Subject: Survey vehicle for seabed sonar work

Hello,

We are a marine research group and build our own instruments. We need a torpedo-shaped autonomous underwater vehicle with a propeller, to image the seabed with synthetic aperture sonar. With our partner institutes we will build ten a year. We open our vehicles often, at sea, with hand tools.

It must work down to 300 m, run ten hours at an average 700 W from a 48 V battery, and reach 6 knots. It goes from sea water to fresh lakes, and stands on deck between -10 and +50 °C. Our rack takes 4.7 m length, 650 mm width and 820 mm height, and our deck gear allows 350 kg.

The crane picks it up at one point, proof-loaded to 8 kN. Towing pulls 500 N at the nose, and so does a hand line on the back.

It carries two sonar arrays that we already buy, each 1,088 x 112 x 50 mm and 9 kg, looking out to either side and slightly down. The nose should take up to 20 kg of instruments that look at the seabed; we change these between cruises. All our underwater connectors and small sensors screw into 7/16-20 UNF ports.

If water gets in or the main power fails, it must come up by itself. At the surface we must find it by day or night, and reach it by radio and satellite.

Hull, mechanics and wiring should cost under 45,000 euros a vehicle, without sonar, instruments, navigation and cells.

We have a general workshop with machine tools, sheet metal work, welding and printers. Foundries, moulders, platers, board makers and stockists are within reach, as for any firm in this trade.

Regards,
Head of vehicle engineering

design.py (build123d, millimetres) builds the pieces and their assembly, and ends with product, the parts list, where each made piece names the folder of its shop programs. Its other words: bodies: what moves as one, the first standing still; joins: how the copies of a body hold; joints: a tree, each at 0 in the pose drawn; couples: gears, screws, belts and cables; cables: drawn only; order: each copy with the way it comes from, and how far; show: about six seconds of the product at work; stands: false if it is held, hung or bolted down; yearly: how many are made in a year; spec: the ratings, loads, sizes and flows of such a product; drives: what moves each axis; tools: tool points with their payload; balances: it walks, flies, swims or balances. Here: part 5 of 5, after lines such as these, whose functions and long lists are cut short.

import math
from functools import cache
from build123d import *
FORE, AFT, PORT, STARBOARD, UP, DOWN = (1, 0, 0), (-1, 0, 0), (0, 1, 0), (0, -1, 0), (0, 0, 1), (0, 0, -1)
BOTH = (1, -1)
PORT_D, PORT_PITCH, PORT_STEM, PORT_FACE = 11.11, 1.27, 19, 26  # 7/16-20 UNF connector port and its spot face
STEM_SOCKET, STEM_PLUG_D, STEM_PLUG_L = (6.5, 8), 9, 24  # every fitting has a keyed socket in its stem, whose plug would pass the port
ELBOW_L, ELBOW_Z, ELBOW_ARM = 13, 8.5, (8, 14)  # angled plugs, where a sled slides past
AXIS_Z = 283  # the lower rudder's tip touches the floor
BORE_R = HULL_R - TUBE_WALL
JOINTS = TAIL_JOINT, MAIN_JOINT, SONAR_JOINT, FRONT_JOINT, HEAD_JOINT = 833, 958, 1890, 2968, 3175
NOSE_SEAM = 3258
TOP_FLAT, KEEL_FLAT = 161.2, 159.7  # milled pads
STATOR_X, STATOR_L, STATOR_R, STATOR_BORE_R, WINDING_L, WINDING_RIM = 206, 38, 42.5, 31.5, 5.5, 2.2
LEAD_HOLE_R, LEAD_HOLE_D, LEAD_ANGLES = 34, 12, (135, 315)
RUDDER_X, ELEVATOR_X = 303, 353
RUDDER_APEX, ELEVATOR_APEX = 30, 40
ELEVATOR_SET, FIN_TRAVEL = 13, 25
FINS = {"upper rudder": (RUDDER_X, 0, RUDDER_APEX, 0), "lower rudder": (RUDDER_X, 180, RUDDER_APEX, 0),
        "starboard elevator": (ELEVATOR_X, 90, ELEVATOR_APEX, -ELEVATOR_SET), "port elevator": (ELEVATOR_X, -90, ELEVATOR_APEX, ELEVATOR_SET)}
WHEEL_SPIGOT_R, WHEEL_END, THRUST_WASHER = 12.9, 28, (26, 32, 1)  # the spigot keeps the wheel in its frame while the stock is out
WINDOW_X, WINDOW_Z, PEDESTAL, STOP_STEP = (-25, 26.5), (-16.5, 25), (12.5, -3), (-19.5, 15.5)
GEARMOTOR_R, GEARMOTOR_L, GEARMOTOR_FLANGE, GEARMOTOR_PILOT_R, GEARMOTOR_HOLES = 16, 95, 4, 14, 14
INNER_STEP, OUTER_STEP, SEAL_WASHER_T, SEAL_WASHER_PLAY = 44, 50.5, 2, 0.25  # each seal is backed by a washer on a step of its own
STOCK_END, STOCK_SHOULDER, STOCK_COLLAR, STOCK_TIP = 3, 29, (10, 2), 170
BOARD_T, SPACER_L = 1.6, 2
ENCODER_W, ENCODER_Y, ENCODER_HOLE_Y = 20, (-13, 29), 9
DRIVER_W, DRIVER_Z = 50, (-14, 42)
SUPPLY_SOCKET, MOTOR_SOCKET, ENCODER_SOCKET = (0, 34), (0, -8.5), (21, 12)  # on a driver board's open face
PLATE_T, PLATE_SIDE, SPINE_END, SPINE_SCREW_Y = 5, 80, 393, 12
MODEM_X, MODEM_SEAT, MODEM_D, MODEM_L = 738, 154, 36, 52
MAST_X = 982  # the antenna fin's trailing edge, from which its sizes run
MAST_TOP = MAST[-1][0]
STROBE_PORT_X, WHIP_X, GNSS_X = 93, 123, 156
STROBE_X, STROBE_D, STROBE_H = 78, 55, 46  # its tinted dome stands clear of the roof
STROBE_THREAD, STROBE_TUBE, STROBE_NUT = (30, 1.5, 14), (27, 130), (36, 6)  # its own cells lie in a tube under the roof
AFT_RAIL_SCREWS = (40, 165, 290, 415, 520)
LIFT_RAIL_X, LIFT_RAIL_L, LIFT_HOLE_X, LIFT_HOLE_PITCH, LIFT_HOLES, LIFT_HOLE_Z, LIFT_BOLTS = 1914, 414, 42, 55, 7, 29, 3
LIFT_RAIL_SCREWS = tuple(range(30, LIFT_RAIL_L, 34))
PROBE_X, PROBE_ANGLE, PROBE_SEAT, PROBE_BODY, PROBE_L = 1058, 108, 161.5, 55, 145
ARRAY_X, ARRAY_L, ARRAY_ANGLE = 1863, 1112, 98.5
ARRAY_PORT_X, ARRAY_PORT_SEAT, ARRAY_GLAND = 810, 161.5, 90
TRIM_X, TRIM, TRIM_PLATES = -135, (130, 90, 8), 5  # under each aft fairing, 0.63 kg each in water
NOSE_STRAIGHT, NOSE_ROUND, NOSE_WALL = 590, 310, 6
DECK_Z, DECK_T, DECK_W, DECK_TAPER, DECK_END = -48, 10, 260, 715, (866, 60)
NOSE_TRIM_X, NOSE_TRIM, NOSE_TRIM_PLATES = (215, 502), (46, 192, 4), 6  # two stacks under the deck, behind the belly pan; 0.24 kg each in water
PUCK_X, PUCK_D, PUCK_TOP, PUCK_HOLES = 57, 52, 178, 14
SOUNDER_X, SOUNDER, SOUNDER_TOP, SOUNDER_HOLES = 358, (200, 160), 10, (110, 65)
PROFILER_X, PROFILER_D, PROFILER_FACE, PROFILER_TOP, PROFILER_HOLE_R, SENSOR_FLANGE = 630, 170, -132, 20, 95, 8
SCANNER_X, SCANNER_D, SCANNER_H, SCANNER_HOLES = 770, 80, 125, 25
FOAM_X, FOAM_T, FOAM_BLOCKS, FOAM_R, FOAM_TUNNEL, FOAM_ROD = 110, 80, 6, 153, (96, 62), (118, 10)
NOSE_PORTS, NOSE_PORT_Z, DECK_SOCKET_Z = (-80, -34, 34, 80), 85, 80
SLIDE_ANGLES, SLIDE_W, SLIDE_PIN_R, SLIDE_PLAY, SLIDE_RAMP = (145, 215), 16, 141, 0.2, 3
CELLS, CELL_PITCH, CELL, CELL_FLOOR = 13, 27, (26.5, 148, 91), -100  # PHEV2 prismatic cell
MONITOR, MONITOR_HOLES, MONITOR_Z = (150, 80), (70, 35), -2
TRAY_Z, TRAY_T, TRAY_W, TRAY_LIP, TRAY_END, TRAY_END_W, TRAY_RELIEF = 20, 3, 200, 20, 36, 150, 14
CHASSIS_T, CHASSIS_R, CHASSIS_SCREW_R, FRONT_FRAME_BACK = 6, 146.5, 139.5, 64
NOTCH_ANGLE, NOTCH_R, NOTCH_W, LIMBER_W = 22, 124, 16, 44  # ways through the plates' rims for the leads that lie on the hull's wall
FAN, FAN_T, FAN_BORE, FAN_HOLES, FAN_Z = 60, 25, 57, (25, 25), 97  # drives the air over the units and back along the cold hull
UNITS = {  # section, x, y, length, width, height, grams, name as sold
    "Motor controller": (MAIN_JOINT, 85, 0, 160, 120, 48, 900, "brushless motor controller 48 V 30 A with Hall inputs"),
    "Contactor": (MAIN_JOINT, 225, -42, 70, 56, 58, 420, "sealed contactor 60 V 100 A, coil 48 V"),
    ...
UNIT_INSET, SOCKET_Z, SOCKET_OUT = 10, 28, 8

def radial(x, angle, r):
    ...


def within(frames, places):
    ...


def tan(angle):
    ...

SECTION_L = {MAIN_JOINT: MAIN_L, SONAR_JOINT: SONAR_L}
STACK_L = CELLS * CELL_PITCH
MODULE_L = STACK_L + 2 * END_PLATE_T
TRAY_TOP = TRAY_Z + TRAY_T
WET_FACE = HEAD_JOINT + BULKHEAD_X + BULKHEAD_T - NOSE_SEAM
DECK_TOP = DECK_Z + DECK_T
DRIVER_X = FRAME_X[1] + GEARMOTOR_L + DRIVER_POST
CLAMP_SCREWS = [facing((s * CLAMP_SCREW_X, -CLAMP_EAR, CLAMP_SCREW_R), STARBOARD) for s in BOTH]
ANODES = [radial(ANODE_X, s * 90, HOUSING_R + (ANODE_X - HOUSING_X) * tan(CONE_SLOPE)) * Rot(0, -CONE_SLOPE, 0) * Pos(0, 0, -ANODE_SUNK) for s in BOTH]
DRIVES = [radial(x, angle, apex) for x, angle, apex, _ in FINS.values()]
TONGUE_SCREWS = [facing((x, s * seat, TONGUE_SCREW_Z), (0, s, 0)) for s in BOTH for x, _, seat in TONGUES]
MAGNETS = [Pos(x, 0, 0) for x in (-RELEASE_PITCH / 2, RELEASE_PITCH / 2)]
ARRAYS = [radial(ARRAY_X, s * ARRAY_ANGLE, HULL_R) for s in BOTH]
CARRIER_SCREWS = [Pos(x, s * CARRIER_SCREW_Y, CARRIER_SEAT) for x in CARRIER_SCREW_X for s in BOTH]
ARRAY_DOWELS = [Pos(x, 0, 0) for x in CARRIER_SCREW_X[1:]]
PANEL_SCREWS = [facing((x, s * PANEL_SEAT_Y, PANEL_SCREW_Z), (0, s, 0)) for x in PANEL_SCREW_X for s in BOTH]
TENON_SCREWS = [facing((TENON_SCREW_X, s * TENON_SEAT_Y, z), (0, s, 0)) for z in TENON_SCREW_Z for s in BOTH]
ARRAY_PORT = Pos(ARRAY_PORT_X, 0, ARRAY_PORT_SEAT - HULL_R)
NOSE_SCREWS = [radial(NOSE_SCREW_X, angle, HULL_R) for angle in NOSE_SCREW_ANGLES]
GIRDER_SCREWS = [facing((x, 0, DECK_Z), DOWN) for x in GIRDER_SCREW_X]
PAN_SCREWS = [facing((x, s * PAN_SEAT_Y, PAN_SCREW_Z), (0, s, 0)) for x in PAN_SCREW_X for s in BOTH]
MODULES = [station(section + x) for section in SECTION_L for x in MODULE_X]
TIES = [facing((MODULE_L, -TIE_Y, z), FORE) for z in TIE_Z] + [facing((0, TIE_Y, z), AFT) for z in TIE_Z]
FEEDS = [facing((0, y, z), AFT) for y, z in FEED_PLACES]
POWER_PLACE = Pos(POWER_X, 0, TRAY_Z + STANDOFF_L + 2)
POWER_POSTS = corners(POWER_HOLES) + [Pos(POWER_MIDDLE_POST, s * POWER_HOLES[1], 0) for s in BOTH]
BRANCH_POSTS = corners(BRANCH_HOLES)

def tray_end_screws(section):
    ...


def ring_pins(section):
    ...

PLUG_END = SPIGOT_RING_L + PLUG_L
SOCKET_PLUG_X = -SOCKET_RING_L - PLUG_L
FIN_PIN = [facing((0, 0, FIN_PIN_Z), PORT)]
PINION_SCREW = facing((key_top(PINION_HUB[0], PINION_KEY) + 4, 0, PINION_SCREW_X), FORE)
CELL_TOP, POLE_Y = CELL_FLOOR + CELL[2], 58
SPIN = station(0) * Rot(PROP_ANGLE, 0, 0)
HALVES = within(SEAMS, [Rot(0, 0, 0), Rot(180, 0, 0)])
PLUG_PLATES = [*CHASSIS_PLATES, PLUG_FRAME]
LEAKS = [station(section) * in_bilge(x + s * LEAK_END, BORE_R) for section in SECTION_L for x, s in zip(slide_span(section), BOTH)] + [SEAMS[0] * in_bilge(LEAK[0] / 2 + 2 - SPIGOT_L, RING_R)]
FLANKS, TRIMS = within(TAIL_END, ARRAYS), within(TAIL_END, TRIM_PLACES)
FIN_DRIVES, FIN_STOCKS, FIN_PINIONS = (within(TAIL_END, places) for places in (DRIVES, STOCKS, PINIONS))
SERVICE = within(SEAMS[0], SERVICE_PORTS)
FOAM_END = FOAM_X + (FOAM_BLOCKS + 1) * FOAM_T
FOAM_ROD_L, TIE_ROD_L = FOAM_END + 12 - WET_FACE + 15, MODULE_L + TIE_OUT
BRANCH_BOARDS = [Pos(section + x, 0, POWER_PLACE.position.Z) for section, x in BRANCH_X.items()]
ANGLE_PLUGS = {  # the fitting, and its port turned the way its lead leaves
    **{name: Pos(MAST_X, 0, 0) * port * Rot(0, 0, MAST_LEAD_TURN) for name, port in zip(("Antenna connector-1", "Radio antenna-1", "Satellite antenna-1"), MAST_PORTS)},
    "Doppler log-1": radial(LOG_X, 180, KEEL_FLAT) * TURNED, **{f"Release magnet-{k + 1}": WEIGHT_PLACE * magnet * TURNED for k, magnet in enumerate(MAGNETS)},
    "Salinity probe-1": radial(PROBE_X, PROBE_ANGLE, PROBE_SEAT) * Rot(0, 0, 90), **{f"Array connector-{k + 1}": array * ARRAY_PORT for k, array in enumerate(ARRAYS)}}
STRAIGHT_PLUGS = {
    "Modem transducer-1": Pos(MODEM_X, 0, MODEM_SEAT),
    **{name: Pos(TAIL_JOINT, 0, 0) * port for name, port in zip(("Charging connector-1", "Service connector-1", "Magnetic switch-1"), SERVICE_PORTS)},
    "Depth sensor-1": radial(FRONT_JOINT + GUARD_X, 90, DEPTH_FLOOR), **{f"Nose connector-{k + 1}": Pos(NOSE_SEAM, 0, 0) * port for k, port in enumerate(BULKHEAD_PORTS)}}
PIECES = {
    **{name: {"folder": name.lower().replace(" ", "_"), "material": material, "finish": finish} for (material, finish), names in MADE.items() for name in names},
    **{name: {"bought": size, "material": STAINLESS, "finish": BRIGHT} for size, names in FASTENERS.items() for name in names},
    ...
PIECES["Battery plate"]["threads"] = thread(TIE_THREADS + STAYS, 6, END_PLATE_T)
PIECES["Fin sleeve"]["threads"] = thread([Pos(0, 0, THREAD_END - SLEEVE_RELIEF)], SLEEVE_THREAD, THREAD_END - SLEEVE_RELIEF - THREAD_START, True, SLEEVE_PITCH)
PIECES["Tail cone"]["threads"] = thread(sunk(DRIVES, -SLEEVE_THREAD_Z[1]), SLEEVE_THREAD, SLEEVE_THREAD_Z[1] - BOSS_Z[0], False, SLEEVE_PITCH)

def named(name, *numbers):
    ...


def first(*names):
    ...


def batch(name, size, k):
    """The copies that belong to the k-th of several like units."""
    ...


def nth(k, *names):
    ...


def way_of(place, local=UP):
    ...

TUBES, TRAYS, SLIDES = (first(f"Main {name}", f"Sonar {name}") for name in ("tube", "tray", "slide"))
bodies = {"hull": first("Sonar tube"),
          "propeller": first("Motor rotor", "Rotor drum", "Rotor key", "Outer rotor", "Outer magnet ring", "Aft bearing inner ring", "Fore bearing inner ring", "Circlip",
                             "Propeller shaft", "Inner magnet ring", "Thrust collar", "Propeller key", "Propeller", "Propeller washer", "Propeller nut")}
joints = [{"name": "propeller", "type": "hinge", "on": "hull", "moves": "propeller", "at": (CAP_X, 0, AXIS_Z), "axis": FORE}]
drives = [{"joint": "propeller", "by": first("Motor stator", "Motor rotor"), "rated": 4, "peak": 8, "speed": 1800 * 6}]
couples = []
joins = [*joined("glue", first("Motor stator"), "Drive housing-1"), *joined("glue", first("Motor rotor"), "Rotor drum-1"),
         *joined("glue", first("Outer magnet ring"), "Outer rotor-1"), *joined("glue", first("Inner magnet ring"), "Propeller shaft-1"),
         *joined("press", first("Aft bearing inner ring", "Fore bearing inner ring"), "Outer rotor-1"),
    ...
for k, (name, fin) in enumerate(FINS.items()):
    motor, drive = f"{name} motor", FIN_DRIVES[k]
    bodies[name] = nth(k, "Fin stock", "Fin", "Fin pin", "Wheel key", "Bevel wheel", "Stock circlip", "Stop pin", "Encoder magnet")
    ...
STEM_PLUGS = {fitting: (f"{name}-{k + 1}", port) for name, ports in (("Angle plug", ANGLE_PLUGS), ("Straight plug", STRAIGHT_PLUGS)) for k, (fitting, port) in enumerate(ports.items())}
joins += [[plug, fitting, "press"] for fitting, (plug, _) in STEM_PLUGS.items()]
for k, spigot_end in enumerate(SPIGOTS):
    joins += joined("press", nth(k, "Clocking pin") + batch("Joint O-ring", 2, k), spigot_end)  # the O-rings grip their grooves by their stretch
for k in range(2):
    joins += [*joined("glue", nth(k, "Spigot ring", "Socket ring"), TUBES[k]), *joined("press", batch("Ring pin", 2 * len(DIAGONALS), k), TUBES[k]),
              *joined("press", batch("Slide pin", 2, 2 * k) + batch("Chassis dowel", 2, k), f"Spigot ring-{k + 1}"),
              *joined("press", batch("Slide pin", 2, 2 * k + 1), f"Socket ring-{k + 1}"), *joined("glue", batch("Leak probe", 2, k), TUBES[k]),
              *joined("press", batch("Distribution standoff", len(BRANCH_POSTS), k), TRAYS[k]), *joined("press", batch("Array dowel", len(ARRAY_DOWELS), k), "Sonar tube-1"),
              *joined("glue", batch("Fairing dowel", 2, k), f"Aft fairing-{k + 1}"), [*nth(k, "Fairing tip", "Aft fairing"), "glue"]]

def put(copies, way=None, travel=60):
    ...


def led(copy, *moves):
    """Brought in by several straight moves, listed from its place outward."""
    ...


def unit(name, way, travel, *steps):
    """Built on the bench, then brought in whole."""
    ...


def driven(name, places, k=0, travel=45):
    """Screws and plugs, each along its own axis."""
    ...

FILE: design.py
def plugged(fittings, mouth, travel):
    """The looms are made up on the bench; their plugs are pushed onto the stems from inside, through a mouth of the section."""
    return [led(STEM_PLUGS[fitting][0], (way_of(STEM_PLUGS[fitting][1], DOWN), 30), (mouth, travel)) for fitting in fittings]


def battery_module(k):
    place = MODULES[k]
    stays = [] if k % 2 else [put(batch("Stay", 2, k // 2), AFT)]
    return [*unit(f"battery module {k + 1}", DOWN, 60, put(f"Cell stack-{k + 1}"), put(f"Battery plate-{2 * k + 1}", AFT), put(f"Battery plate-{2 * k + 2}", FORE),
                  *driven("Tie rod", within(place, TIES), k, TIE_ROD_L + 10), *driven("Tie nut", within(place, TIES), k), *stays,
                  put(f"Monitor board-{k + 1}", UP), put(batch("Monitor screw", 4, k), UP)), put(batch("Tray screw", 4, k), UP)]


def plug_plate(k, copy):
    out, inward = way_of(PLUG_PLATES[k], AFT), way_of(PLUG_PLATES[k], FORE)
    return unit(f"plug plate {k + 1}", out, 60, put(copy), put(batch("Harness plug", len(FEEDS), k), out), put(batch("Plug nut", len(FEEDS), k), inward, 25),
                put(f"Fan-{k + 1}", inward), put(batch("Fan screw", 4, k), inward))


def wall_fittings(section):
    """These go into the empty tube, and their leads are laid along its wall to a mouth, before the sled slides in."""
    if section == SONAR_JOINT:
        return driven("Array connector", FLANKS) + plugged(named("Array connector", 1, 2), FORE, 350)
    return [*[put(copy, UP) for copy in first("Satellite antenna", "Radio antenna", "Antenna connector")], *unit("Doppler log", DOWN, 60, put("Doppler log-1"), put("Log O-ring-1", UP)),
            put(batch("Log screw", 4, 0), DOWN, 60), put(batch("Release magnet", 2, 0), DOWN), put("Salinity probe-1", way_of(Rot(PROBE_ANGLE, 0, 0))),
            *plugged(first("Release magnet"), AFT, 560), *plugged(named("Release magnet", 2), FORE, 200),
            *plugged(first("Satellite antenna", "Radio antenna", "Antenna connector", "Doppler log", "Salinity probe"), AFT, 260)]


def pressure_section(k):
    section = list(SECTION_L)[k]
    if section == MAIN_JOINT:
        front = [put("Chassis frame-1", FORE), put(batch("Standoff", len(POWER_POSTS), 0), DOWN), put("Power board-1", UP), put(batch("Power board screw", len(POWER_POSTS), 0), UP)]
    else:
        front = plug_plate(2, "Plug frame-1")
    units = [step for n, name in enumerate(UNITS) if UNITS[name][0] == section for step in (put(f"{name}-1", UP, 120), put(batch("Unit screw", 4, n), DOWN))]
    inward = [(way_of(Rot(angle, 0, 0), DOWN), 40) for angle in SLIDE_ANGLES]
    return [put(TUBES[k]), put(f"Spigot ring-{k + 1}", AFT), put(f"Socket ring-{k + 1}", FORE), *driven("Ring pin", ring_pins(section), k),  # cured and pressure-tested before anything else goes in
            *[led(pin, (back, 15), move, (out, 150)) for n, (back, out) in enumerate(((FORE, AFT), (AFT, FORE))) for pin, move in zip(batch("Slide pin", 2, 2 * k + n), inward)],
            *[led(f"{SLIDES[k][:-2]}-{n + 1}", move, (AFT, SECTION_L[section])) for n, move in enumerate(inward)],
            *[led(probe, (UP, 40), (out, 200)) for probe, out in zip(batch("Leak probe", 2, k), (AFT, FORE))], *wall_fittings(section), put(batch("Chassis dowel", 2, k), AFT),
            *unit(f"sled {k + 1}", AFT, SECTION_L[section] + 20, put(TRAYS[k]), put(batch("Distribution standoff", len(BRANCH_POSTS), k), DOWN),
                  *plug_plate(k, f"Chassis plate-{k + 1}"), *front, *driven("Tray end screw", tray_end_screws(section), k),
                  put(f"Distribution board-{k + 1}", UP, 120), put(batch("Distribution screw", len(BRANCH_POSTS), k), UP), *units, *battery_module(2 * k), *battery_module(2 * k + 1), put(batch("Stay screw", 2, k), AFT)),
            put(batch("Chassis screw", 4, k), AFT), *spigot_seals(k + 1)]


def spigot_seals(k):
    return [put(f"Joint O-ring-{2 * k + 2}", AFT, 80), put(f"Joint O-ring-{2 * k + 1}", AFT, 80), put(f"Clocking pin-{k + 1}", AFT)]


def clamp(k):
    return [put(f"Clamp half-{2 * k + 1}", STARBOARD, 200), put(f"Clamp half-{2 * k + 2}", PORT, 200), *driven("Clamp screw", within(HALVES[2 * k:2 * k + 2], CLAMP_SCREWS), k)]


def fin_gearing(k):
    out, side = way_of(FIN_DRIVES[k]), way_of(FIN_DRIVES[k], PORT)
    return [put(f"Gear frame-{k + 1}", out), put(f"Frame screw-{k + 1}", out, 70), put(batch("Encoder spacer", 2, k), out), put(f"Encoder board-{k + 1}", side),
            put(batch("Encoder screw", 2, k), out), {"group": f"wheel {k + 1}", "steps": [put(f"Bevel wheel-{k + 1}"), put(f"Wheel washer-{k + 1}", out)]},
            led(f"@wheel {k + 1}", (out, WINDOW_Z[1] - WHEEL_END - 0.2), (side, -60)), put(f"Stop pin-{k + 1}", way_of(FIN_STOCKS[k], AFT), 30),
            *unit(f"fin motor {k + 1}", FORE, 100, put(f"Bevel pinion-{k + 1}"),
                  *[put(nth(k, f"{name} bearing outer ring", f"{name} bearing inner ring"), FORE) for name in ("Pinion", "Hub")],
                  put(nth(k, "Fin motor", "Fin motor shaft"), FORE), put(f"Pinion screw-{k + 1}", way_of(FIN_PINIONS[k] * PINION_SCREW), 20)),
            put(batch("Fin motor screw", 4, k), FORE, 110)]


def fin_cartridge(k):
    out, inward = way_of(FIN_DRIVES[k]), way_of(FIN_DRIVES[k], DOWN)
    return unit(f"fin cartridge {k + 1}", out, 100, put(f"Fin sleeve-{k + 1}"), put(f"Fin bush-{k + 1}", out), put(f"Sleeve O-ring-{k + 1}", inward),
                *unit(f"keyed stock {k + 1}", out, 80, put(f"Fin stock-{k + 1}"), put(f"Wheel key-{k + 1}", way_of(FIN_STOCKS[k], FORE), 20), put(f"Encoder magnet-{k + 1}", inward)),
                put(f"Stock circlip-{k + 1}", inward),
                *[put(copy, out, STOCK_TIP - INNER_STEP + 5) for copy in nth(k, "Inner seal washer", "Inner fin seal", "Outer seal washer", "Outer fin seal", "Fin gland", "Gland circlip")])


def flank(k):
    place = FLANKS[k]
    out = way_of(place)
    return [put(batch("Array dowel", len(ARRAY_DOWELS), k), out),
            put(batch("Trim stud", 2, k), out), *[put(copy, out, 80) for copy in batch("Trim weight", TRIM_PLATES, k)], put(batch("Trim washer", 2, k), out), put(batch("Trim nut", 2, k), out),
            *unit(f"flank {k + 1}", out, 100, put(f"Array carrier-{k + 1}"), *[put(batch(name, len(CARRIER_SCREWS), k), out, 110) for name in ("Carrier sleeve", "Carrier washer", "Array carrier screw")],
                  put(f"Sonar array-{k + 1}", out, 90), *driven("Array screw", within(place, PANEL_SCREWS), k), put(f"Front fairing-{k + 1}", out, 100), put(batch("Front fairing screw", 2, k), FORE)),
            *unit(f"aft fairing {k + 1}", out, 100, put(f"Aft fairing-{k + 1}"), put(batch("Fairing dowel", 2, k), AFT), put(f"Fairing tip-{k + 1}", AFT)),
            *driven("Aft fairing screw", within(place, TENON_SCREWS), k)]


thruster = unit("thruster", AFT, 120, put("Drive housing-1"), put(first("Aft bearing outer ring", "Aft bearing inner ring"), FORE, 90),
                *unit("outer rotor", AFT, 150, put("Outer rotor-1"), put("Outer magnet ring-1", AFT)), led("Rotor key-1", (way_of(SPIN), 8), (FORE, 70)),
                *unit("rotor", FORE, 80, put("Rotor drum-1"), put("Motor rotor-1", FORE)), put("Motor stator-1", FORE, 80),
                *unit("end shield", FORE, 40, put("End shield-1"), put(first("Fore bearing outer ring", "Fore bearing inner ring"), AFT)),
                put(batch("Shield screw", 2, 0), FORE), put("Circlip-1", FORE), put(batch("Lead grommet", 2, 0), FORE), *unit("can", AFT, 60, put("Can-1"), put("Can O-ring-1", FORE)),
                *unit("wet end", AFT, 60, put("Tail cap-1"), put("Wet bush-1", AFT), put("Wet bush-2", FORE), put("Propeller shaft-1", FORE, 150), put("Inner magnet ring-1", FORE)),
                put(batch("Cap screw", 4, 0), AFT), put("Housing O-ring-1", FORE, 90), put("Vacuum plug-1", UP), *driven("Anode", ANODES), *driven("Anode screw", ANODES))
carrier = unit("fin carrier", FORE, 600, put("Carrier spine-1"), put("Carrier plate-1", AFT), put(batch("Spine screw", 2, 0), AFT),
               put("Rudder dowel-1", UP), put("Elevator dowel-1", PORT),
               *[step for k in range(len(FINS)) for step in fin_gearing(k)], put(batch("Driver board", 4, 0), FORE), put(batch("Driver screw", 8, 0), FORE))  # wired and tried on the bench
tail = unit("tail", AFT, 100, put("Tail cone-1"), *thruster, put(batch("Housing screw", 4, 0), AFT, 60), *carrier, put(batch("Carrier screw", 4, 0), FORE, 600),
            *[step for k in range(len(FINS)) for step in fin_cartridge(k)],
            *driven("Fin", FIN_DRIVES, travel=120), *driven("Fin pin", within(FIN_STOCKS, FIN_PIN)), put("Thrust collar-1", AFT), put("Propeller key-1", way_of(SPIN), 20), put("Propeller-1", AFT),
            put("Propeller washer-1", AFT), put("Propeller nut-1", AFT), put("Modem transducer-1", UP), *plugged(first("Modem transducer"), FORE, 130),
            put("Modem fairing-1", UP, 100), put("Modem fairing screw-1", UP, 90))
nose = unit("nose", FORE, 80, put("Head bulkhead-1"), *spigot_seals(4), put(batch("Nose connector", 4, 0), FORE), *plugged(batch("Nose connector", 4, 0), AFT, 80),
            *unit("deck", FORE, 80, put("Nose deck-1"), put(first("Tow bracket") + named("Deck bracket", 1, 2), UP), put(batch("Deck screw", 4, 0) + batch("Tow bracket screw", 2, 0), UP),
                  put(batch("Deck girder", 2, 0), UP), put(batch("Girder screw", 2 * len(GIRDER_SCREWS), 0), DOWN), put("Plate anode-2", DOWN), put(batch("Plate anode screw", 2, 1), DOWN)),
            put(batch("Bracket screw", 4, 0) + batch("Girder wall screw", 2, 0), FORE), put(first("Transponder"), UP), put(batch("Instrument screw", 2, 0), DOWN), put(batch("Foam rod", 2, 0), FORE),
            put(batch("Foam nut", 2, 0), FORE, FOAM_END), put(batch("Foam washer", 2, 0), FORE, FOAM_END), *[put(f"Buoyancy block-{k + 1}", FORE, FOAM_END + 220 - k * FOAM_T) for k in range(FOAM_BLOCKS)],
            put("Front buoyancy block-1", FORE, 300), put(batch("Foam washer", 2, 1), FORE), put(batch("Foam nut", 2, 1), FORE), put(first("Scanning sonar"), UP), put(batch("Instrument screw", 2, 1), DOWN),
            {"put": batch("Nose tape", 2, 0), "in_place": "wound"}, put("Nose shell-1", FORE, NOSE_STRAIGHT + NOSE_ROUND), *driven("Nose sleeve", NOSE_SCREWS), *driven("Nose screw", NOSE_SCREWS), put("Tow eye-1", FORE),
            put(first("Multibeam sounder", "Bottom profiler"), DOWN, 140), put(batch("Sensor screw", 8, 0), DOWN), put(batch("Pan hanger", 2, 0), DOWN), put(batch("Hanger screw", 6, 0), DOWN),
            put(batch("Nose stud", 4, 0), DOWN), *[put(named("Nose weight", k + 1, NOSE_TRIM_PLATES + k + 1), DOWN) for k in range(NOSE_TRIM_PLATES)], put(batch("Nose weight nut", 4, 0), DOWN),
            put("Belly pan-1", DOWN, 120), *driven("Pan screw", PAN_SCREWS))
order = [*pressure_section(1), *unit("main section", AFT, 120, *pressure_section(0)), *clamp(2),
         *unit("adapter", AFT, 120, put("Tail adapter-1"), *spigot_seals(0), led("Leak probe-5", (UP, 20), (AFT, 80)),
               *[put(copy, way_of(port), 45) for copy, port in zip(first("Charging connector", "Service connector", "Magnetic switch", "Relief valve"), SERVICE)],
               *plugged(first("Charging connector", "Service connector", "Magnetic switch"), FORE, 120)),
         *clamp(1), *tail, *clamp(0),
         *unit("front section", FORE, 80, put("Front section-1"), *spigot_seals(3), put("Depth sensor-1", STARBOARD), *plugged(first("Depth sensor"), FORE, 140),
               put("Sensor guard-1", STARBOARD), put(batch("Guard screw", 4, 0), STARBOARD)),
         *clamp(3), *nose, *clamp(4), *flank(0), *flank(1),
         put("Aft rail-1", UP), put(batch("Aft rail screw", len(AFT_RAIL_SCREWS), 0), UP, 60), put("Lift rail-1", UP), put(batch("Lift rail screw", len(LIFT_RAIL_SCREWS), 0), UP, 60),
         put("Lift eye-1", UP), put(batch("Lift bolt", LIFT_BOLTS, 0), STARBOARD, 60), put("Rail nose-1", UP), put(batch("Rail nose screw", 2, 0), UP, 60),
         put("Mast foot-1", UP, 270), put(batch("Foot screw", 2, 0), UP),
         *unit("antenna fin", UP, 270, put("Starboard mast shell-1"), put(batch("Mast dowel", 2, 0) + first("Antenna nut"), PORT), put("Port mast shell-1", PORT),
               put(first("Strobe window", "Antenna wedge"), UP), put("Strobe-1", UP, STROBE_TUBE[1] + 20)),
         *driven("Mast screw", TONGUE_SCREWS), put(first("Keel block", "Plate anode"), DOWN), put(batch("Keel screw", 2, 0) + batch("Plate anode screw", 2, 0), DOWN), put("Drop weight-1", DOWN)]


# ---------------------------------------------------------------- harness
RED, BLUE, GREY, WET = "red rubber", "blue rubber", "grey rubber", "black rubber"
P, S = BOTH
LANES = [(106, 48), (113, 48), (106, 56), (113, 56), (106, 64), (113, 64), (106, 72), (98, 76), (98, 84), (90, 84), (90, 92)]  # beside the trays, 2 mm and more within the rings' bore
RIM_R, WALL_R, BILGE_Z = 130, 143.5, -128.5  # leads on the wall: through a ring, along a tube, under a sled
PAD_Y, PAD_PITCH, PAD_RISE = 54, 14, 46
TERMINALS = {  # on the power board: place in its row, side, set back
    "tail": (-5, P, 2), "backup battery": (-4, P, 0), "stack 1 plus": (-3, P, 0), "monitor 1": (-2, P, 0), "leak probes": (-1, P, 0), "stack 2 plus": (0, P, 0),
    "remote": (2, P, 0), "sonar section": (3, P, 0), "monitor 2": (4, P, 0), "logic converter": (5, P, 6),
    "contactor": (-5, S, 6), "charging": (-4, S, 0), "stack 1 minus": (-3, S, 0), "strobe": (-2, S, 0), "coil": (-1, S, 0), "release": (0, S, 0), "precharge": (1, S, 6),
    "stacks 3 and 4": (2, S, 0), "stack 2 minus": (3, S, 0), "fins": (4, S, 0), "vehicle computer": (5, S, 0)}
TAP_SOCKET, HEAT_SOCKET, ENABLE_SOCKET, BUS_SOCKET = (0, -34), (-30, 35.5), (-45, 35.5), (45, 35.5)  # on a monitor board
LEAK_SOCKET = (-15, 0)  # on a leak probe
BRANCH_FUSES, BRANCH_PITCH, BRANCH_ROW = (7, 7, 3, 3, 3, 3, 1.5, 1.5, 1.5, 1.5), 12.5, 22  # on a distribution board: each output's fuse in A
BRANCH_SOCKETS = {**{k: (BRANCH_ROW, (k - (len(BRANCH_FUSES) - 1) / 2) * BRANCH_PITCH) for k in range(len(BRANCH_FUSES))}, "supply": (-19, 55), "onward": (-19, -55), "bus": (-20, -36)}
# Each feed-through plug is keyed for its own job
(THRUSTER_PLUG, FIN_PLUG, MAIN_WALL_PLUG, SERVICE_PLUG, BATTERY_PLUG, SUPPLY_PLUG, SONAR_WALL_PLUG, DATA_PLUG,
 PORT_ARRAY_PLUG, NOSE_DATA_PLUG, NOSE_SUPPLY_PLUG, STARBOARD_ARRAY_PLUG) = within(Pos(0, 0, -AXIS_Z), within(PLUG_PLATES, FEEDS))


def cable(d, finish, *points):
    """Straight runs between the points, with bends of four diameters' radius."""
    points = [Vector(point) + (0, 0, AXIS_Z) for point in points]
    legs = [b - a for a, b in zip(points, points[1:])]
    through = [(points[0], legs[0])]
    for k, (before, after) in enumerate(zip(legs, legs[1:])):
        room = min(before.length * (0.49 if k else 0.95), after.length * (0.49 if k < len(legs) - 2 else 0.95))
        reach = min(room, 4 * d * max(tan(before.get_angle(after) / 2), 0.4))
        through += [(points[k + 1] - before.normalized() * reach, before), (points[k + 1] + after.normalized() * reach, after)]
    through.append((points[-1], legs[-1]))
    return {"d": d, "finish": finish, "through": [["hull", [round(v, 2) for v in point], [round(v, 3) for v in way.normalized()]] for point, way in through]}


def loom(d, finish, side, lane, start, end):
    """From one end to the other along a lane; each end lists its points from the terminal outward, and one that runs lengthwise joins the lane at a slant."""
    y, z = LANES[lane]
    joints = [(2 * way[-1][0] - way[max(-2, -len(way))][0], side * y, z) for way in (start, end)]
    return cable(d, finish, *start, *joints, *end[::-1])


def spot(place, *points):
    return [tuple((place * Pos(point)).position) for point in points]


def stem(fitting, run):
    """From the back of the plug on a fitting's stem."""
    if fitting in ANGLE_PLUGS:
        return spot(ANGLE_PLUGS[fitting], *[(ELBOW_ARM[1] + out, 0, -PORT_STEM - ELBOW_Z) for out in (0, run)])
    return spot(STRAIGHT_PLUGS[fitting], *[(0, 0, -PORT_STEM - STEM_PLUG_L - out) for out in (0, run)])


def branch(k, name):
    return spot(BRANCH_BOARDS[k], *[(*BRANCH_SOCKETS[name], z) for z in (BOARD_T, PAD_RISE)])


def unit_socket(name, end, side):
    section, x, y, long, wide = UNITS[name][:5]
    return [(section + x + end * long / 4, y + side * (wide / 2 + SOCKET_OUT), TRAY_TOP + SOCKET_Z)]


def terminal(name):
    k, side, inward = TERMINALS[name]
    return k * PAD_PITCH, side * (PAD_Y - inward)


def pad(name):
    return spot(Pos(MAIN_JOINT, 0, 0) * POWER_PLACE, *[(*terminal(name), z) for z in (BOARD_T, PAD_RISE)])


def sled_side(plug, run=28):
    return spot(plug, (0, 0, -22), (0, 0, -22 - run))


def open_side(plug, run=45):
    return spot(plug, (0, 0, 32), (0, 0, 32 + run))


def pole(k, sign, side):
    """A stack's plus (P) or minus (S) pole, and the side to which its lead leaves."""
    x = MODULES[k].position.X + MODULE_L / 2 - sign * (STACK_L - CELL_PITCH) / 2
    return [(x, sign * POLE_Y + side * 8, CELL_TOP + 8), (x, side * LANES[0][0], CELL_TOP + 8)]


def monitor(k):
    x, y = MODULES[k].position.X + MODULE_L / 2 + BUS_SOCKET[0], BUS_SOCKET[1]
    return [(x, y, MONITOR_Z + BOARD_T), (x, y + 14, MONITOR_Z + 12), (x, LANES[1][0], MONITOR_Z + 12)]


def sense_lead(d, module, x, y, foot):
    """From the top of a cell stack over to a socket on its monitor board."""
    middle = Pos(module.position.X + MODULE_L / 2, 0, 0)
    return cable(d, GREY, *spot(middle, (x, *foot), (x, foot[0], TRAY_Z - 5), (x, y, TRAY_Z - 5), (x, y, MONITOR_Z + BOARD_T)))


def on_wall(x, angle, r):
    return tuple(radial(x, angle, r).position)


def leak(k):
    return spot(Pos(0, 0, -AXIS_Z) * LEAKS[k], (*LEAK_SOCKET, BOARD_T), (*LEAK_SOCKET, BILGE_Z + BORE_R))


def under_sled(d, finish, plug, y, start, gap):
    """From the belly aft under the sled's flat, through the limber notch and up behind the chassis plate to its wall plug."""
    x, end = plug.position.X, open_side(plug, 30)
    return cable(d, finish, *start, (start[-1][0] - 40, y, BILGE_Z), (x - gap, y, BILGE_Z), (x - gap, y + 10, 68), (end[1][0], y + 10, 68), *end[::-1])


def over_sled(d, finish, angle, *start):
    """Aft along the main tube's roof, through a notch in the chassis plate's rim and back to its wall plug."""
    end = open_side(MAIN_WALL_PLUG, 30)
    return cable(d, finish, *start, on_wall(MAIN_JOINT + PLUG_END + 10, angle, RIM_R), on_wall(end[1][0], angle, RIM_R), *end[::-1])


def from_array(k, side, plug):
    """Forward along the sonar tube's wall, past the plug frame's flat and back to its plug."""
    angle, end = -side * ARRAY_ANGLE, open_side(plug)
    return cable(6, BLUE, *stem(f"Array connector-{k + 1}", 60), on_wall(FRONT_JOINT + SOCKET_PLUG_X - 20, angle, RIM_R), on_wall(end[1][0], angle, RIM_R), *end[::-1])


def from_tail(d, finish, plug, *start):
    return cable(d, finish, *start, *open_side(plug, 110)[::-1])


def from_motor(d, finish, angle):
    winding = STATOR_X + STATOR_L + WINDING_L + 1.2
    return from_tail(d, finish, THRUSTER_PLUG, *spot(Rot(angle, 0, 0), (winding, 0, LEAD_HOLE_R), (SPINE_END, 0, LEAD_HOLE_R), (SPINE_END + 45, 0, 64), (MODEM_X - 120, 0, 80)))


def from_service_port(d, finish, name):
    start = stem(f"{name}-1", 36)
    return from_tail(d, finish, SERVICE_PLUG, *start, (open_side(SERVICE_PLUG, 110)[1][0], *start[1][1:]))


def to_driver(d, finish, drive, side, socket, *start):
    """Past a driver board's edge, and back into a socket on its open face."""
    y, z = side * (DRIVER_W / 2 + 2 * d), socket[1]
    return cable(d, finish, *spot(drive, *start, (DRIVER_X - 30, y, z), (DRIVER_X + 8 * d, y, z), (DRIVER_X + 8 * d, *socket), (DRIVER_X + BOARD_T, *socket)))


def from_bulkhead(d, finish, k, plug):
    return cable(d, finish, *stem(f"Nose connector-{k + 1}", 50), *open_side(plug)[::-1])


def wet_lead(d, k, *points):
    return cable(d, WET, *spot(Pos(NOSE_SEAM, 0, 0), (WET_FACE + 28, NOSE_PORTS[k], NOSE_PORT_Z), (PUCK_X, NOSE_PORTS[k], NOSE_PORT_Z), *points))


def fan_lead(k, side):
    y = side * (FAN / 2 - 2) * way_of(PLUG_PLATES[k], PORT)[1]
    return spot(Pos(0, 0, -AXIS_Z) * PLUG_PLATES[k], (CHASSIS_T + FAN_T, y, FAN_Z + 14), (CHASSIS_T + FAN_T + 20, y, FAN_Z + 14))


# Rails
#   48 V, 40 A: four fused 13S stacks (7 kWh) on 6 mm2 leads, joined on the power board; both poles of stacks 3 and 4 come through the battery plug.
#     Each stack's cell taps and thermistor reach its monitor board, which enables the stack's own switch and reports over isolated CAN.
#   Charging, fuse 15 A: the charging connector feeds the bus through an ideal diode, so its contacts are dead without a charger.
#   48 V drives, fuse 30 A: power board, precharge resistor and contactor (coil 48 V), then the motor controller (30 A; phases and Hall lead through
#     the thruster plug) and the drive converter.
#   24 V, 20 A: drive converter, through the fin plug to the four fin driver boards (fuse 3 A each), each with its motor lead and encoder lead.
#     The same plug brings them CAN and the bus's ground from the power board.
#     The modem's 24 V and data pass this plug too, so the cone parts from the adapter at the thruster and fin plugs.
#   48 V logic, fuse 15 A: the logic converter makes 12 V 5 A for the computer alone, and 24 V 18 A for the two distribution boards, on a trunk of 2.5 mm2
#     that bears its whole current limit: 277 W, and 100 W more while the modem sends. Every load has a fused output of its own, switched over CAN.
#     Main sled: modem (7 A); backup charger, radio and satellite modem (3 A); log, salinity probe and fan (1.5 A); three spare.
#     Sonar sled, through the supply plug: processor and transceiver (7 A); the four nose connectors (3 A); inertial unit with depth sensor, switch and two fans (1.5 A).
#   14.4 V, 3 A: backup battery, which feeds the strobe and the weight's two release coils, and the watchdog while the bus is dead.
#   The strobe is also the locator: at the surface it flashes and sends its own GNSS fix over Iridium from its own cells, with every rail dead.
#   The radios stand in the antenna fin with their antennas; only 24 V, Ethernet and RS-422 pass the hull.
#   On: the magnetic switch wakes the watchdog and the monitor boards; these close the stacks' switches, and the watchdog starts the logic converter
#     by its remote input, precharges the drives and closes the contactor. Off, the bus is dead and only the monitor chips hang on the cells, at microamperes.
#   Stop: the magnetic switch, a leak probe or the watchdog opens the contactor and so cuts all five drives.
cables = [
    # tail
    from_motor(7, RED, LEAD_ANGLES[0]), from_motor(4, GREY, LEAD_ANGLES[1]),
    *[from_tail(5, RED, FIN_PLUG, *spot(drive, (DRIVER_X + BOARD_T, *SUPPLY_SOCKET), (DRIVER_X + 90, *SUPPLY_SOCKET))) for drive in DRIVES],
    *[to_driver(4, RED, drive, -1, MOTOR_SOCKET, (DRIVER_X - 60, -GEARMOTOR_R, 0)) for drive in DRIVES],
    *[to_driver(2.5, GREY, drive, 1, ENCODER_SOCKET, (0, ENCODER_Y[1] - 3, PEDESTAL[1] + SPACER_L + BOARD_T), (20, ENCODER_Y[1] - 3, 5)) for drive in DRIVES],
    from_tail(5, BLUE, FIN_PLUG, *stem("Modem transducer-1", 25)), from_tail(2.5, GREY, SERVICE_PLUG, *leak(4), (TAIL_JOINT - 63, 0, -60)),
    from_service_port(7, RED, "Charging connector"), from_service_port(5, BLUE, "Service connector"), from_service_port(3, GREY, "Magnetic switch"),

    # main tube's wall
    *[over_sled(4, finish, -NOTCH_ANGLE, *stem(f"{name}-1", 20)) for name, finish in (("Antenna connector", GREY), ("Radio antenna", BLUE), ("Satellite antenna", BLUE))],
    over_sled(3, GREY, NOTCH_ANGLE, *stem("Salinity probe-1", 10), *[on_wall(PROBE_X, angle, WALL_R) for angle in (86, 74, 62, 50, 36)]),
    under_sled(4, BLUE, MAIN_WALL_PLUG, 14, stem("Doppler log-1", 12), 16),
    *[under_sled(4, GREY, MAIN_WALL_PLUG, -9 - 5 * k, stem(f"Release magnet-{k + 1}", 12), 16) for k in range(len(MAGNETS))],
    *[under_sled(2.5, GREY, MAIN_WALL_PLUG, 9 * k, leak(k), 16) for k in range(2)],

    # main sled
    loom(7, RED, S, 1, sled_side(THRUSTER_PLUG, 15), unit_socket("Motor controller", -1, S)), loom(4, GREY, S, 3, sled_side(THRUSTER_PLUG, 15), unit_socket("Motor controller", -1, S)),
    loom(6, RED, S, 5, sled_side(FIN_PLUG), unit_socket("Drive converter", 1, S)), loom(4, BLUE, S, 6, sled_side(FIN_PLUG), pad("fins")),
    loom(7, RED, P, 3, sled_side(SERVICE_PLUG), pad("charging")), loom(6, BLUE, P, 5, sled_side(SERVICE_PLUG), unit_socket("Vehicle computer", -1, P)), loom(4, GREY, P, 1, sled_side(SERVICE_PLUG), pad("tail")),
    loom(7, BLUE, P, 7, sled_side(MAIN_WALL_PLUG), unit_socket("Vehicle computer", 1, P)),
    *[loom(3, GREY, P, 6, sled_side(MAIN_WALL_PLUG), pad(name)) for name in ("strobe", "release", "leak probes")],
    loom(7, RED, S, 1, unit_socket("Contactor", 1, S), pad("contactor")), loom(4, GREY, S, 4, unit_socket("Contactor", 1, S), pad("coil")), loom(3, RED, S, 2, unit_socket("Contactor", -1, S), pad("precharge")),
    loom(7, RED, S, 0, unit_socket("Contactor", -1, S), unit_socket("Motor controller", 1, S)), loom(6, RED, S, 3, unit_socket("Contactor", -1, S), unit_socket("Drive converter", -1, S)),
    loom(4, RED, P, 0, unit_socket("Backup battery", 1, P), pad("backup battery")),
    loom(5, RED, P, 0, unit_socket("Logic converter", -1, P), pad("logic converter")), loom(2.5, GREY, P, 4, unit_socket("Logic converter", -1, P), pad("remote")),
    loom(5, RED, P, 0, unit_socket("Logic converter", 1, P), unit_socket("Vehicle computer", -1, P)),
    loom(6, RED, P, 4, unit_socket("Logic converter", 1, P), branch(0, "supply")), loom(3, BLUE, S, 4, unit_socket("Vehicle computer", 1, S), branch(0, "bus")),
    loom(4, RED, S, 8, sled_side(FIN_PLUG), branch(0, 0)), loom(4, BLUE, S, 9, sled_side(FIN_PLUG), unit_socket("Vehicle computer", -1, S)),
    loom(3, RED, P, 8, unit_socket("Backup battery", -1, P), branch(0, 3)), loom(2.5, RED, P, 10, fan_lead(0, P), branch(0, 9)),
    *[loom(3, RED, P, 8 + output % 2, sled_side(MAIN_WALL_PLUG), branch(0, output)) for output in (4, 5, 6, 7)],
    loom(4, BLUE, S, 2, unit_socket("Vehicle computer", -1, S), pad("vehicle computer")), loom(4, BLUE, P, 3, unit_socket("Motor controller", 1, P), unit_socket("Vehicle computer", -1, P)),
    *[loom(5, finish, side, 2, pole(k, side, side), pad(f"stack {k + 1} {name}")) for k in range(2) for side, finish, name in ((P, RED, "plus"), (S, WET, "minus"))],
    *[loom(3, GREY, P, 1, monitor(k), pad(f"monitor {k + 1}")) for k in range(2)],
    *[sense_lead(3, module, *TAP_SOCKET, (-POLE_Y, CELL_TOP + 4)) for module in MODULES],
    *[sense_lead(2, module, *socket_place, (CELL[1] / 2 - 4, CELL_TOP)) for module in MODULES for socket_place in (HEAT_SOCKET, ENABLE_SOCKET)],

    # across the sonar joint, plug by plug: first the main sled's leads, then the sonar sled's
    *[loom(6, finish, S, lane, pad("stacks 3 and 4"), open_side(BATTERY_PLUG)) for finish, lane in ((RED, 6), (WET, 7))],
    *[loom(5, finish, S, 2 + 2 * k + (sign == S), sled_side(BATTERY_PLUG, 20), pole(2 + k, sign, S)) for k in range(2) for sign, finish in ((P, RED), (S, WET))],
    cable(6, RED, *branch(0, "onward")[:1], (branch(0, "onward")[0][0], *open_side(SUPPLY_PLUG)[0][1:]), open_side(SUPPLY_PLUG)[0]),
    loom(6, RED, S, 1, sled_side(SUPPLY_PLUG), branch(1, "supply")), loom(3, BLUE, P, 8, sled_side(DATA_PLUG), branch(1, "bus")),
    loom(5, BLUE, P, 2, unit_socket("Vehicle computer", -1, P), open_side(DATA_PLUG)), loom(4, GREY, P, 6, pad("sonar section"), open_side(DATA_PLUG)),
    loom(5, BLUE, P, 1, sled_side(DATA_PLUG), unit_socket("Network switch", -1, P)), *[loom(3, GREY, P, 3 + 2 * k, sled_side(DATA_PLUG), monitor(2 + k)) for k in range(2)],
    cable(2.5, GREY, *sled_side(SONAR_WALL_PLUG), *sled_side(DATA_PLUG)[::-1]),

    # sonar tube's wall and sled
    *[under_sled(2.5, GREY, SONAR_WALL_PLUG, 4 * k, leak(2 + k), 6) for k in range(2)],
    *[lead for k, (plug, side) in enumerate(((STARBOARD_ARRAY_PLUG, S), (PORT_ARRAY_PLUG, P)))
      for lead in (from_array(k, side, plug), loom(6, BLUE, side, 1, sled_side(plug, 20), unit_socket("Sonar transceiver", 1, side)))],
    *[loom(d, RED, S, lane, unit_socket(name, 1, S), branch(1, output))
      for name, d, lane, output in (("Sonar processor", 5, 6, 0), ("Sonar transceiver", 5, 0, 1), ("Inertial unit", 3, 7, 6), ("Network switch", 3, 8, 7))],
    *[loom(5, BLUE, P, lane, unit_socket(name, end, P), unit_socket("Network switch", -end, P)) for name, end, lane in (("Sonar processor", 1, 2), ("Inertial unit", 1, 0), ("Sonar transceiver", -1, 0))],
    loom(2.5, RED, P, 10, fan_lead(1, P), branch(1, 8)), cable(2.5, RED, *fan_lead(2, P), *branch(1, 9)[::-1]),
    *[cable(3, RED, *sled_side(NOSE_SUPPLY_PLUG, 20), *branch(1, 2 + k)[::-1]) for k in range(len(NOSE_PORTS))],
    loom(7, BLUE, P, 5, sled_side(NOSE_DATA_PLUG), unit_socket("Network switch", 1, P)),
    loom(3, GREY, P, 7, sled_side(NOSE_DATA_PLUG), unit_socket("Inertial unit", -1, P)),

    # front section
    *[from_bulkhead(4, finish, k, plug) for k in range(len(NOSE_PORTS)) for finish, plug in ((RED, NOSE_SUPPLY_PLUG), (BLUE, NOSE_DATA_PLUG))],
    cable(3, GREY, *stem("Depth sensor-1", 25), *open_side(NOSE_DATA_PLUG, 70)[::-1]),

    # wet leads, each with a loop that lets its unit be held clear while it is plugged
    *[cable(8, WET, *spot(array * ARRAY_PORT, (-9, 0, 20), (-45, 0, 20), (-95, -26, 20), (-200, -26, 20), (-200, 26, 20), (20, 26, 20), (ARRAY_GLAND - 10, 3, 24))) for array in ARRAYS],
    cable(4, WET, *spot(Pos(MAST_X, 0, 0), (STROBE_PORT_X, 0, TOP_FLAT + 28), (STROBE_PORT_X, 0, 205), *[(85 + 20 * math.cos(k * math.pi / 2), 20 * math.sin(k * math.pi / 2), 214 + 4 * k) for k in range(1, 9)],
                        (STROBE_X, 0, 254), (STROBE_X, 0, MAST_TOP - STROBE_TUBE[1]))),
    wet_lead(5, 0, (PUCK_X, -70, DECK_TOP + DECK_SOCKET_Z), (PUCK_X, -PUCK_D / 2 - 4, DECK_TOP + DECK_SOCKET_Z)),

    wet_lead(7, 1, (FOAM_X - 15, NOSE_PORTS[1], 52), (SOUNDER_X - 60, -42, 52), (SOUNDER_X + 130, -42, 52), (SOUNDER_X + 130, 2, 55), (SOUNDER_X + 70, 2, 55), (SOUNDER_X + 35, NOSE_PORTS[1] + 4, 52),
             (SOUNDER_X, NOSE_PORTS[1], 52), (SOUNDER_X, NOSE_PORTS[1], SOUNDER_TOP + 12)),
    wet_lead(7, 2, (FOAM_X - 15, NOSE_PORTS[2], 56), (PROFILER_X - 90, NOSE_PORTS[2], 56), (PROFILER_X - 90, -10, 44), (PROFILER_X - 220, -10, 32), (PROFILER_X - 220, NOSE_PORTS[2], 26), (PROFILER_X - 110, NOSE_PORTS[2], 30),
             (PROFILER_X - 50, NOSE_PORTS[2], 56), (PROFILER_X, NOSE_PORTS[2], 56), (PROFILER_X, NOSE_PORTS[2], PROFILER_TOP + 12)),
    wet_lead(6, 3, (FOAM_X - 25, 43, 45), (PROFILER_X + 10, 43, 45), (SCANNER_X - 80, 0, DECK_TOP + DECK_SOCKET_Z), (SCANNER_X - SCANNER_D / 2 - 4, 0, DECK_TOP + DECK_SOCKET_Z)),
]


def steer(turns, rudder, elevator):
    angles = dict(zip(FINS, (rudder, -rudder, elevator + ELEVATOR_SET, -elevator - ELEVATOR_SET)))
    return {"move": {"propeller": 360 * turns, **angles}, "seconds": 1.2, "steady": True}


product = {
    "name": "SAS autonomous underwater vehicle",
    "yearly": 10,
    "pieces": PIECES,
    "bodies": bodies,
    "joins": joins,
    "joints": joints,
    "couples": couples,
    "drives": drives,
    "tools": [{"on": "Nose deck-1", "at": (NOSE_SEAM + (SOUNDER_X + PROFILER_X) / 2, 0, AXIS_Z + DECK_Z), "payload_kg": 20}],
    "balances": True,
    "stands": False,  # out of the water it hangs from the lift eye or lies in a cradle
    "cables": cables,
    "order": order,
    "show": [steer(2, 0, -FIN_TRAVEL), steer(4, FIN_TRAVEL, 0), steer(6, -FIN_TRAVEL, 0), steer(8, 0, FIN_TRAVEL), steer(10, 0, -ELEVATOR_SET), {"light": True, "seconds": 0.5}],
    "spec": {
        "grams": 312000,
        "volts": 48, "watts": 700, "run_hours": 10, "ip": 68,
        "loads": [{"on": "Lift eye-1", "newtons": 8000, "way": UP}, {"on": "Tow eye-1", "newtons": 500, "way": FORE},
                  {"on": "Fin-1", "newtons": 150, "way": PORT, "at": (RUDDER_X, 0, AXIS_Z + RUDDER_APEX + STOCK_TIP)}],  # full helm at 6 knots
    },
}
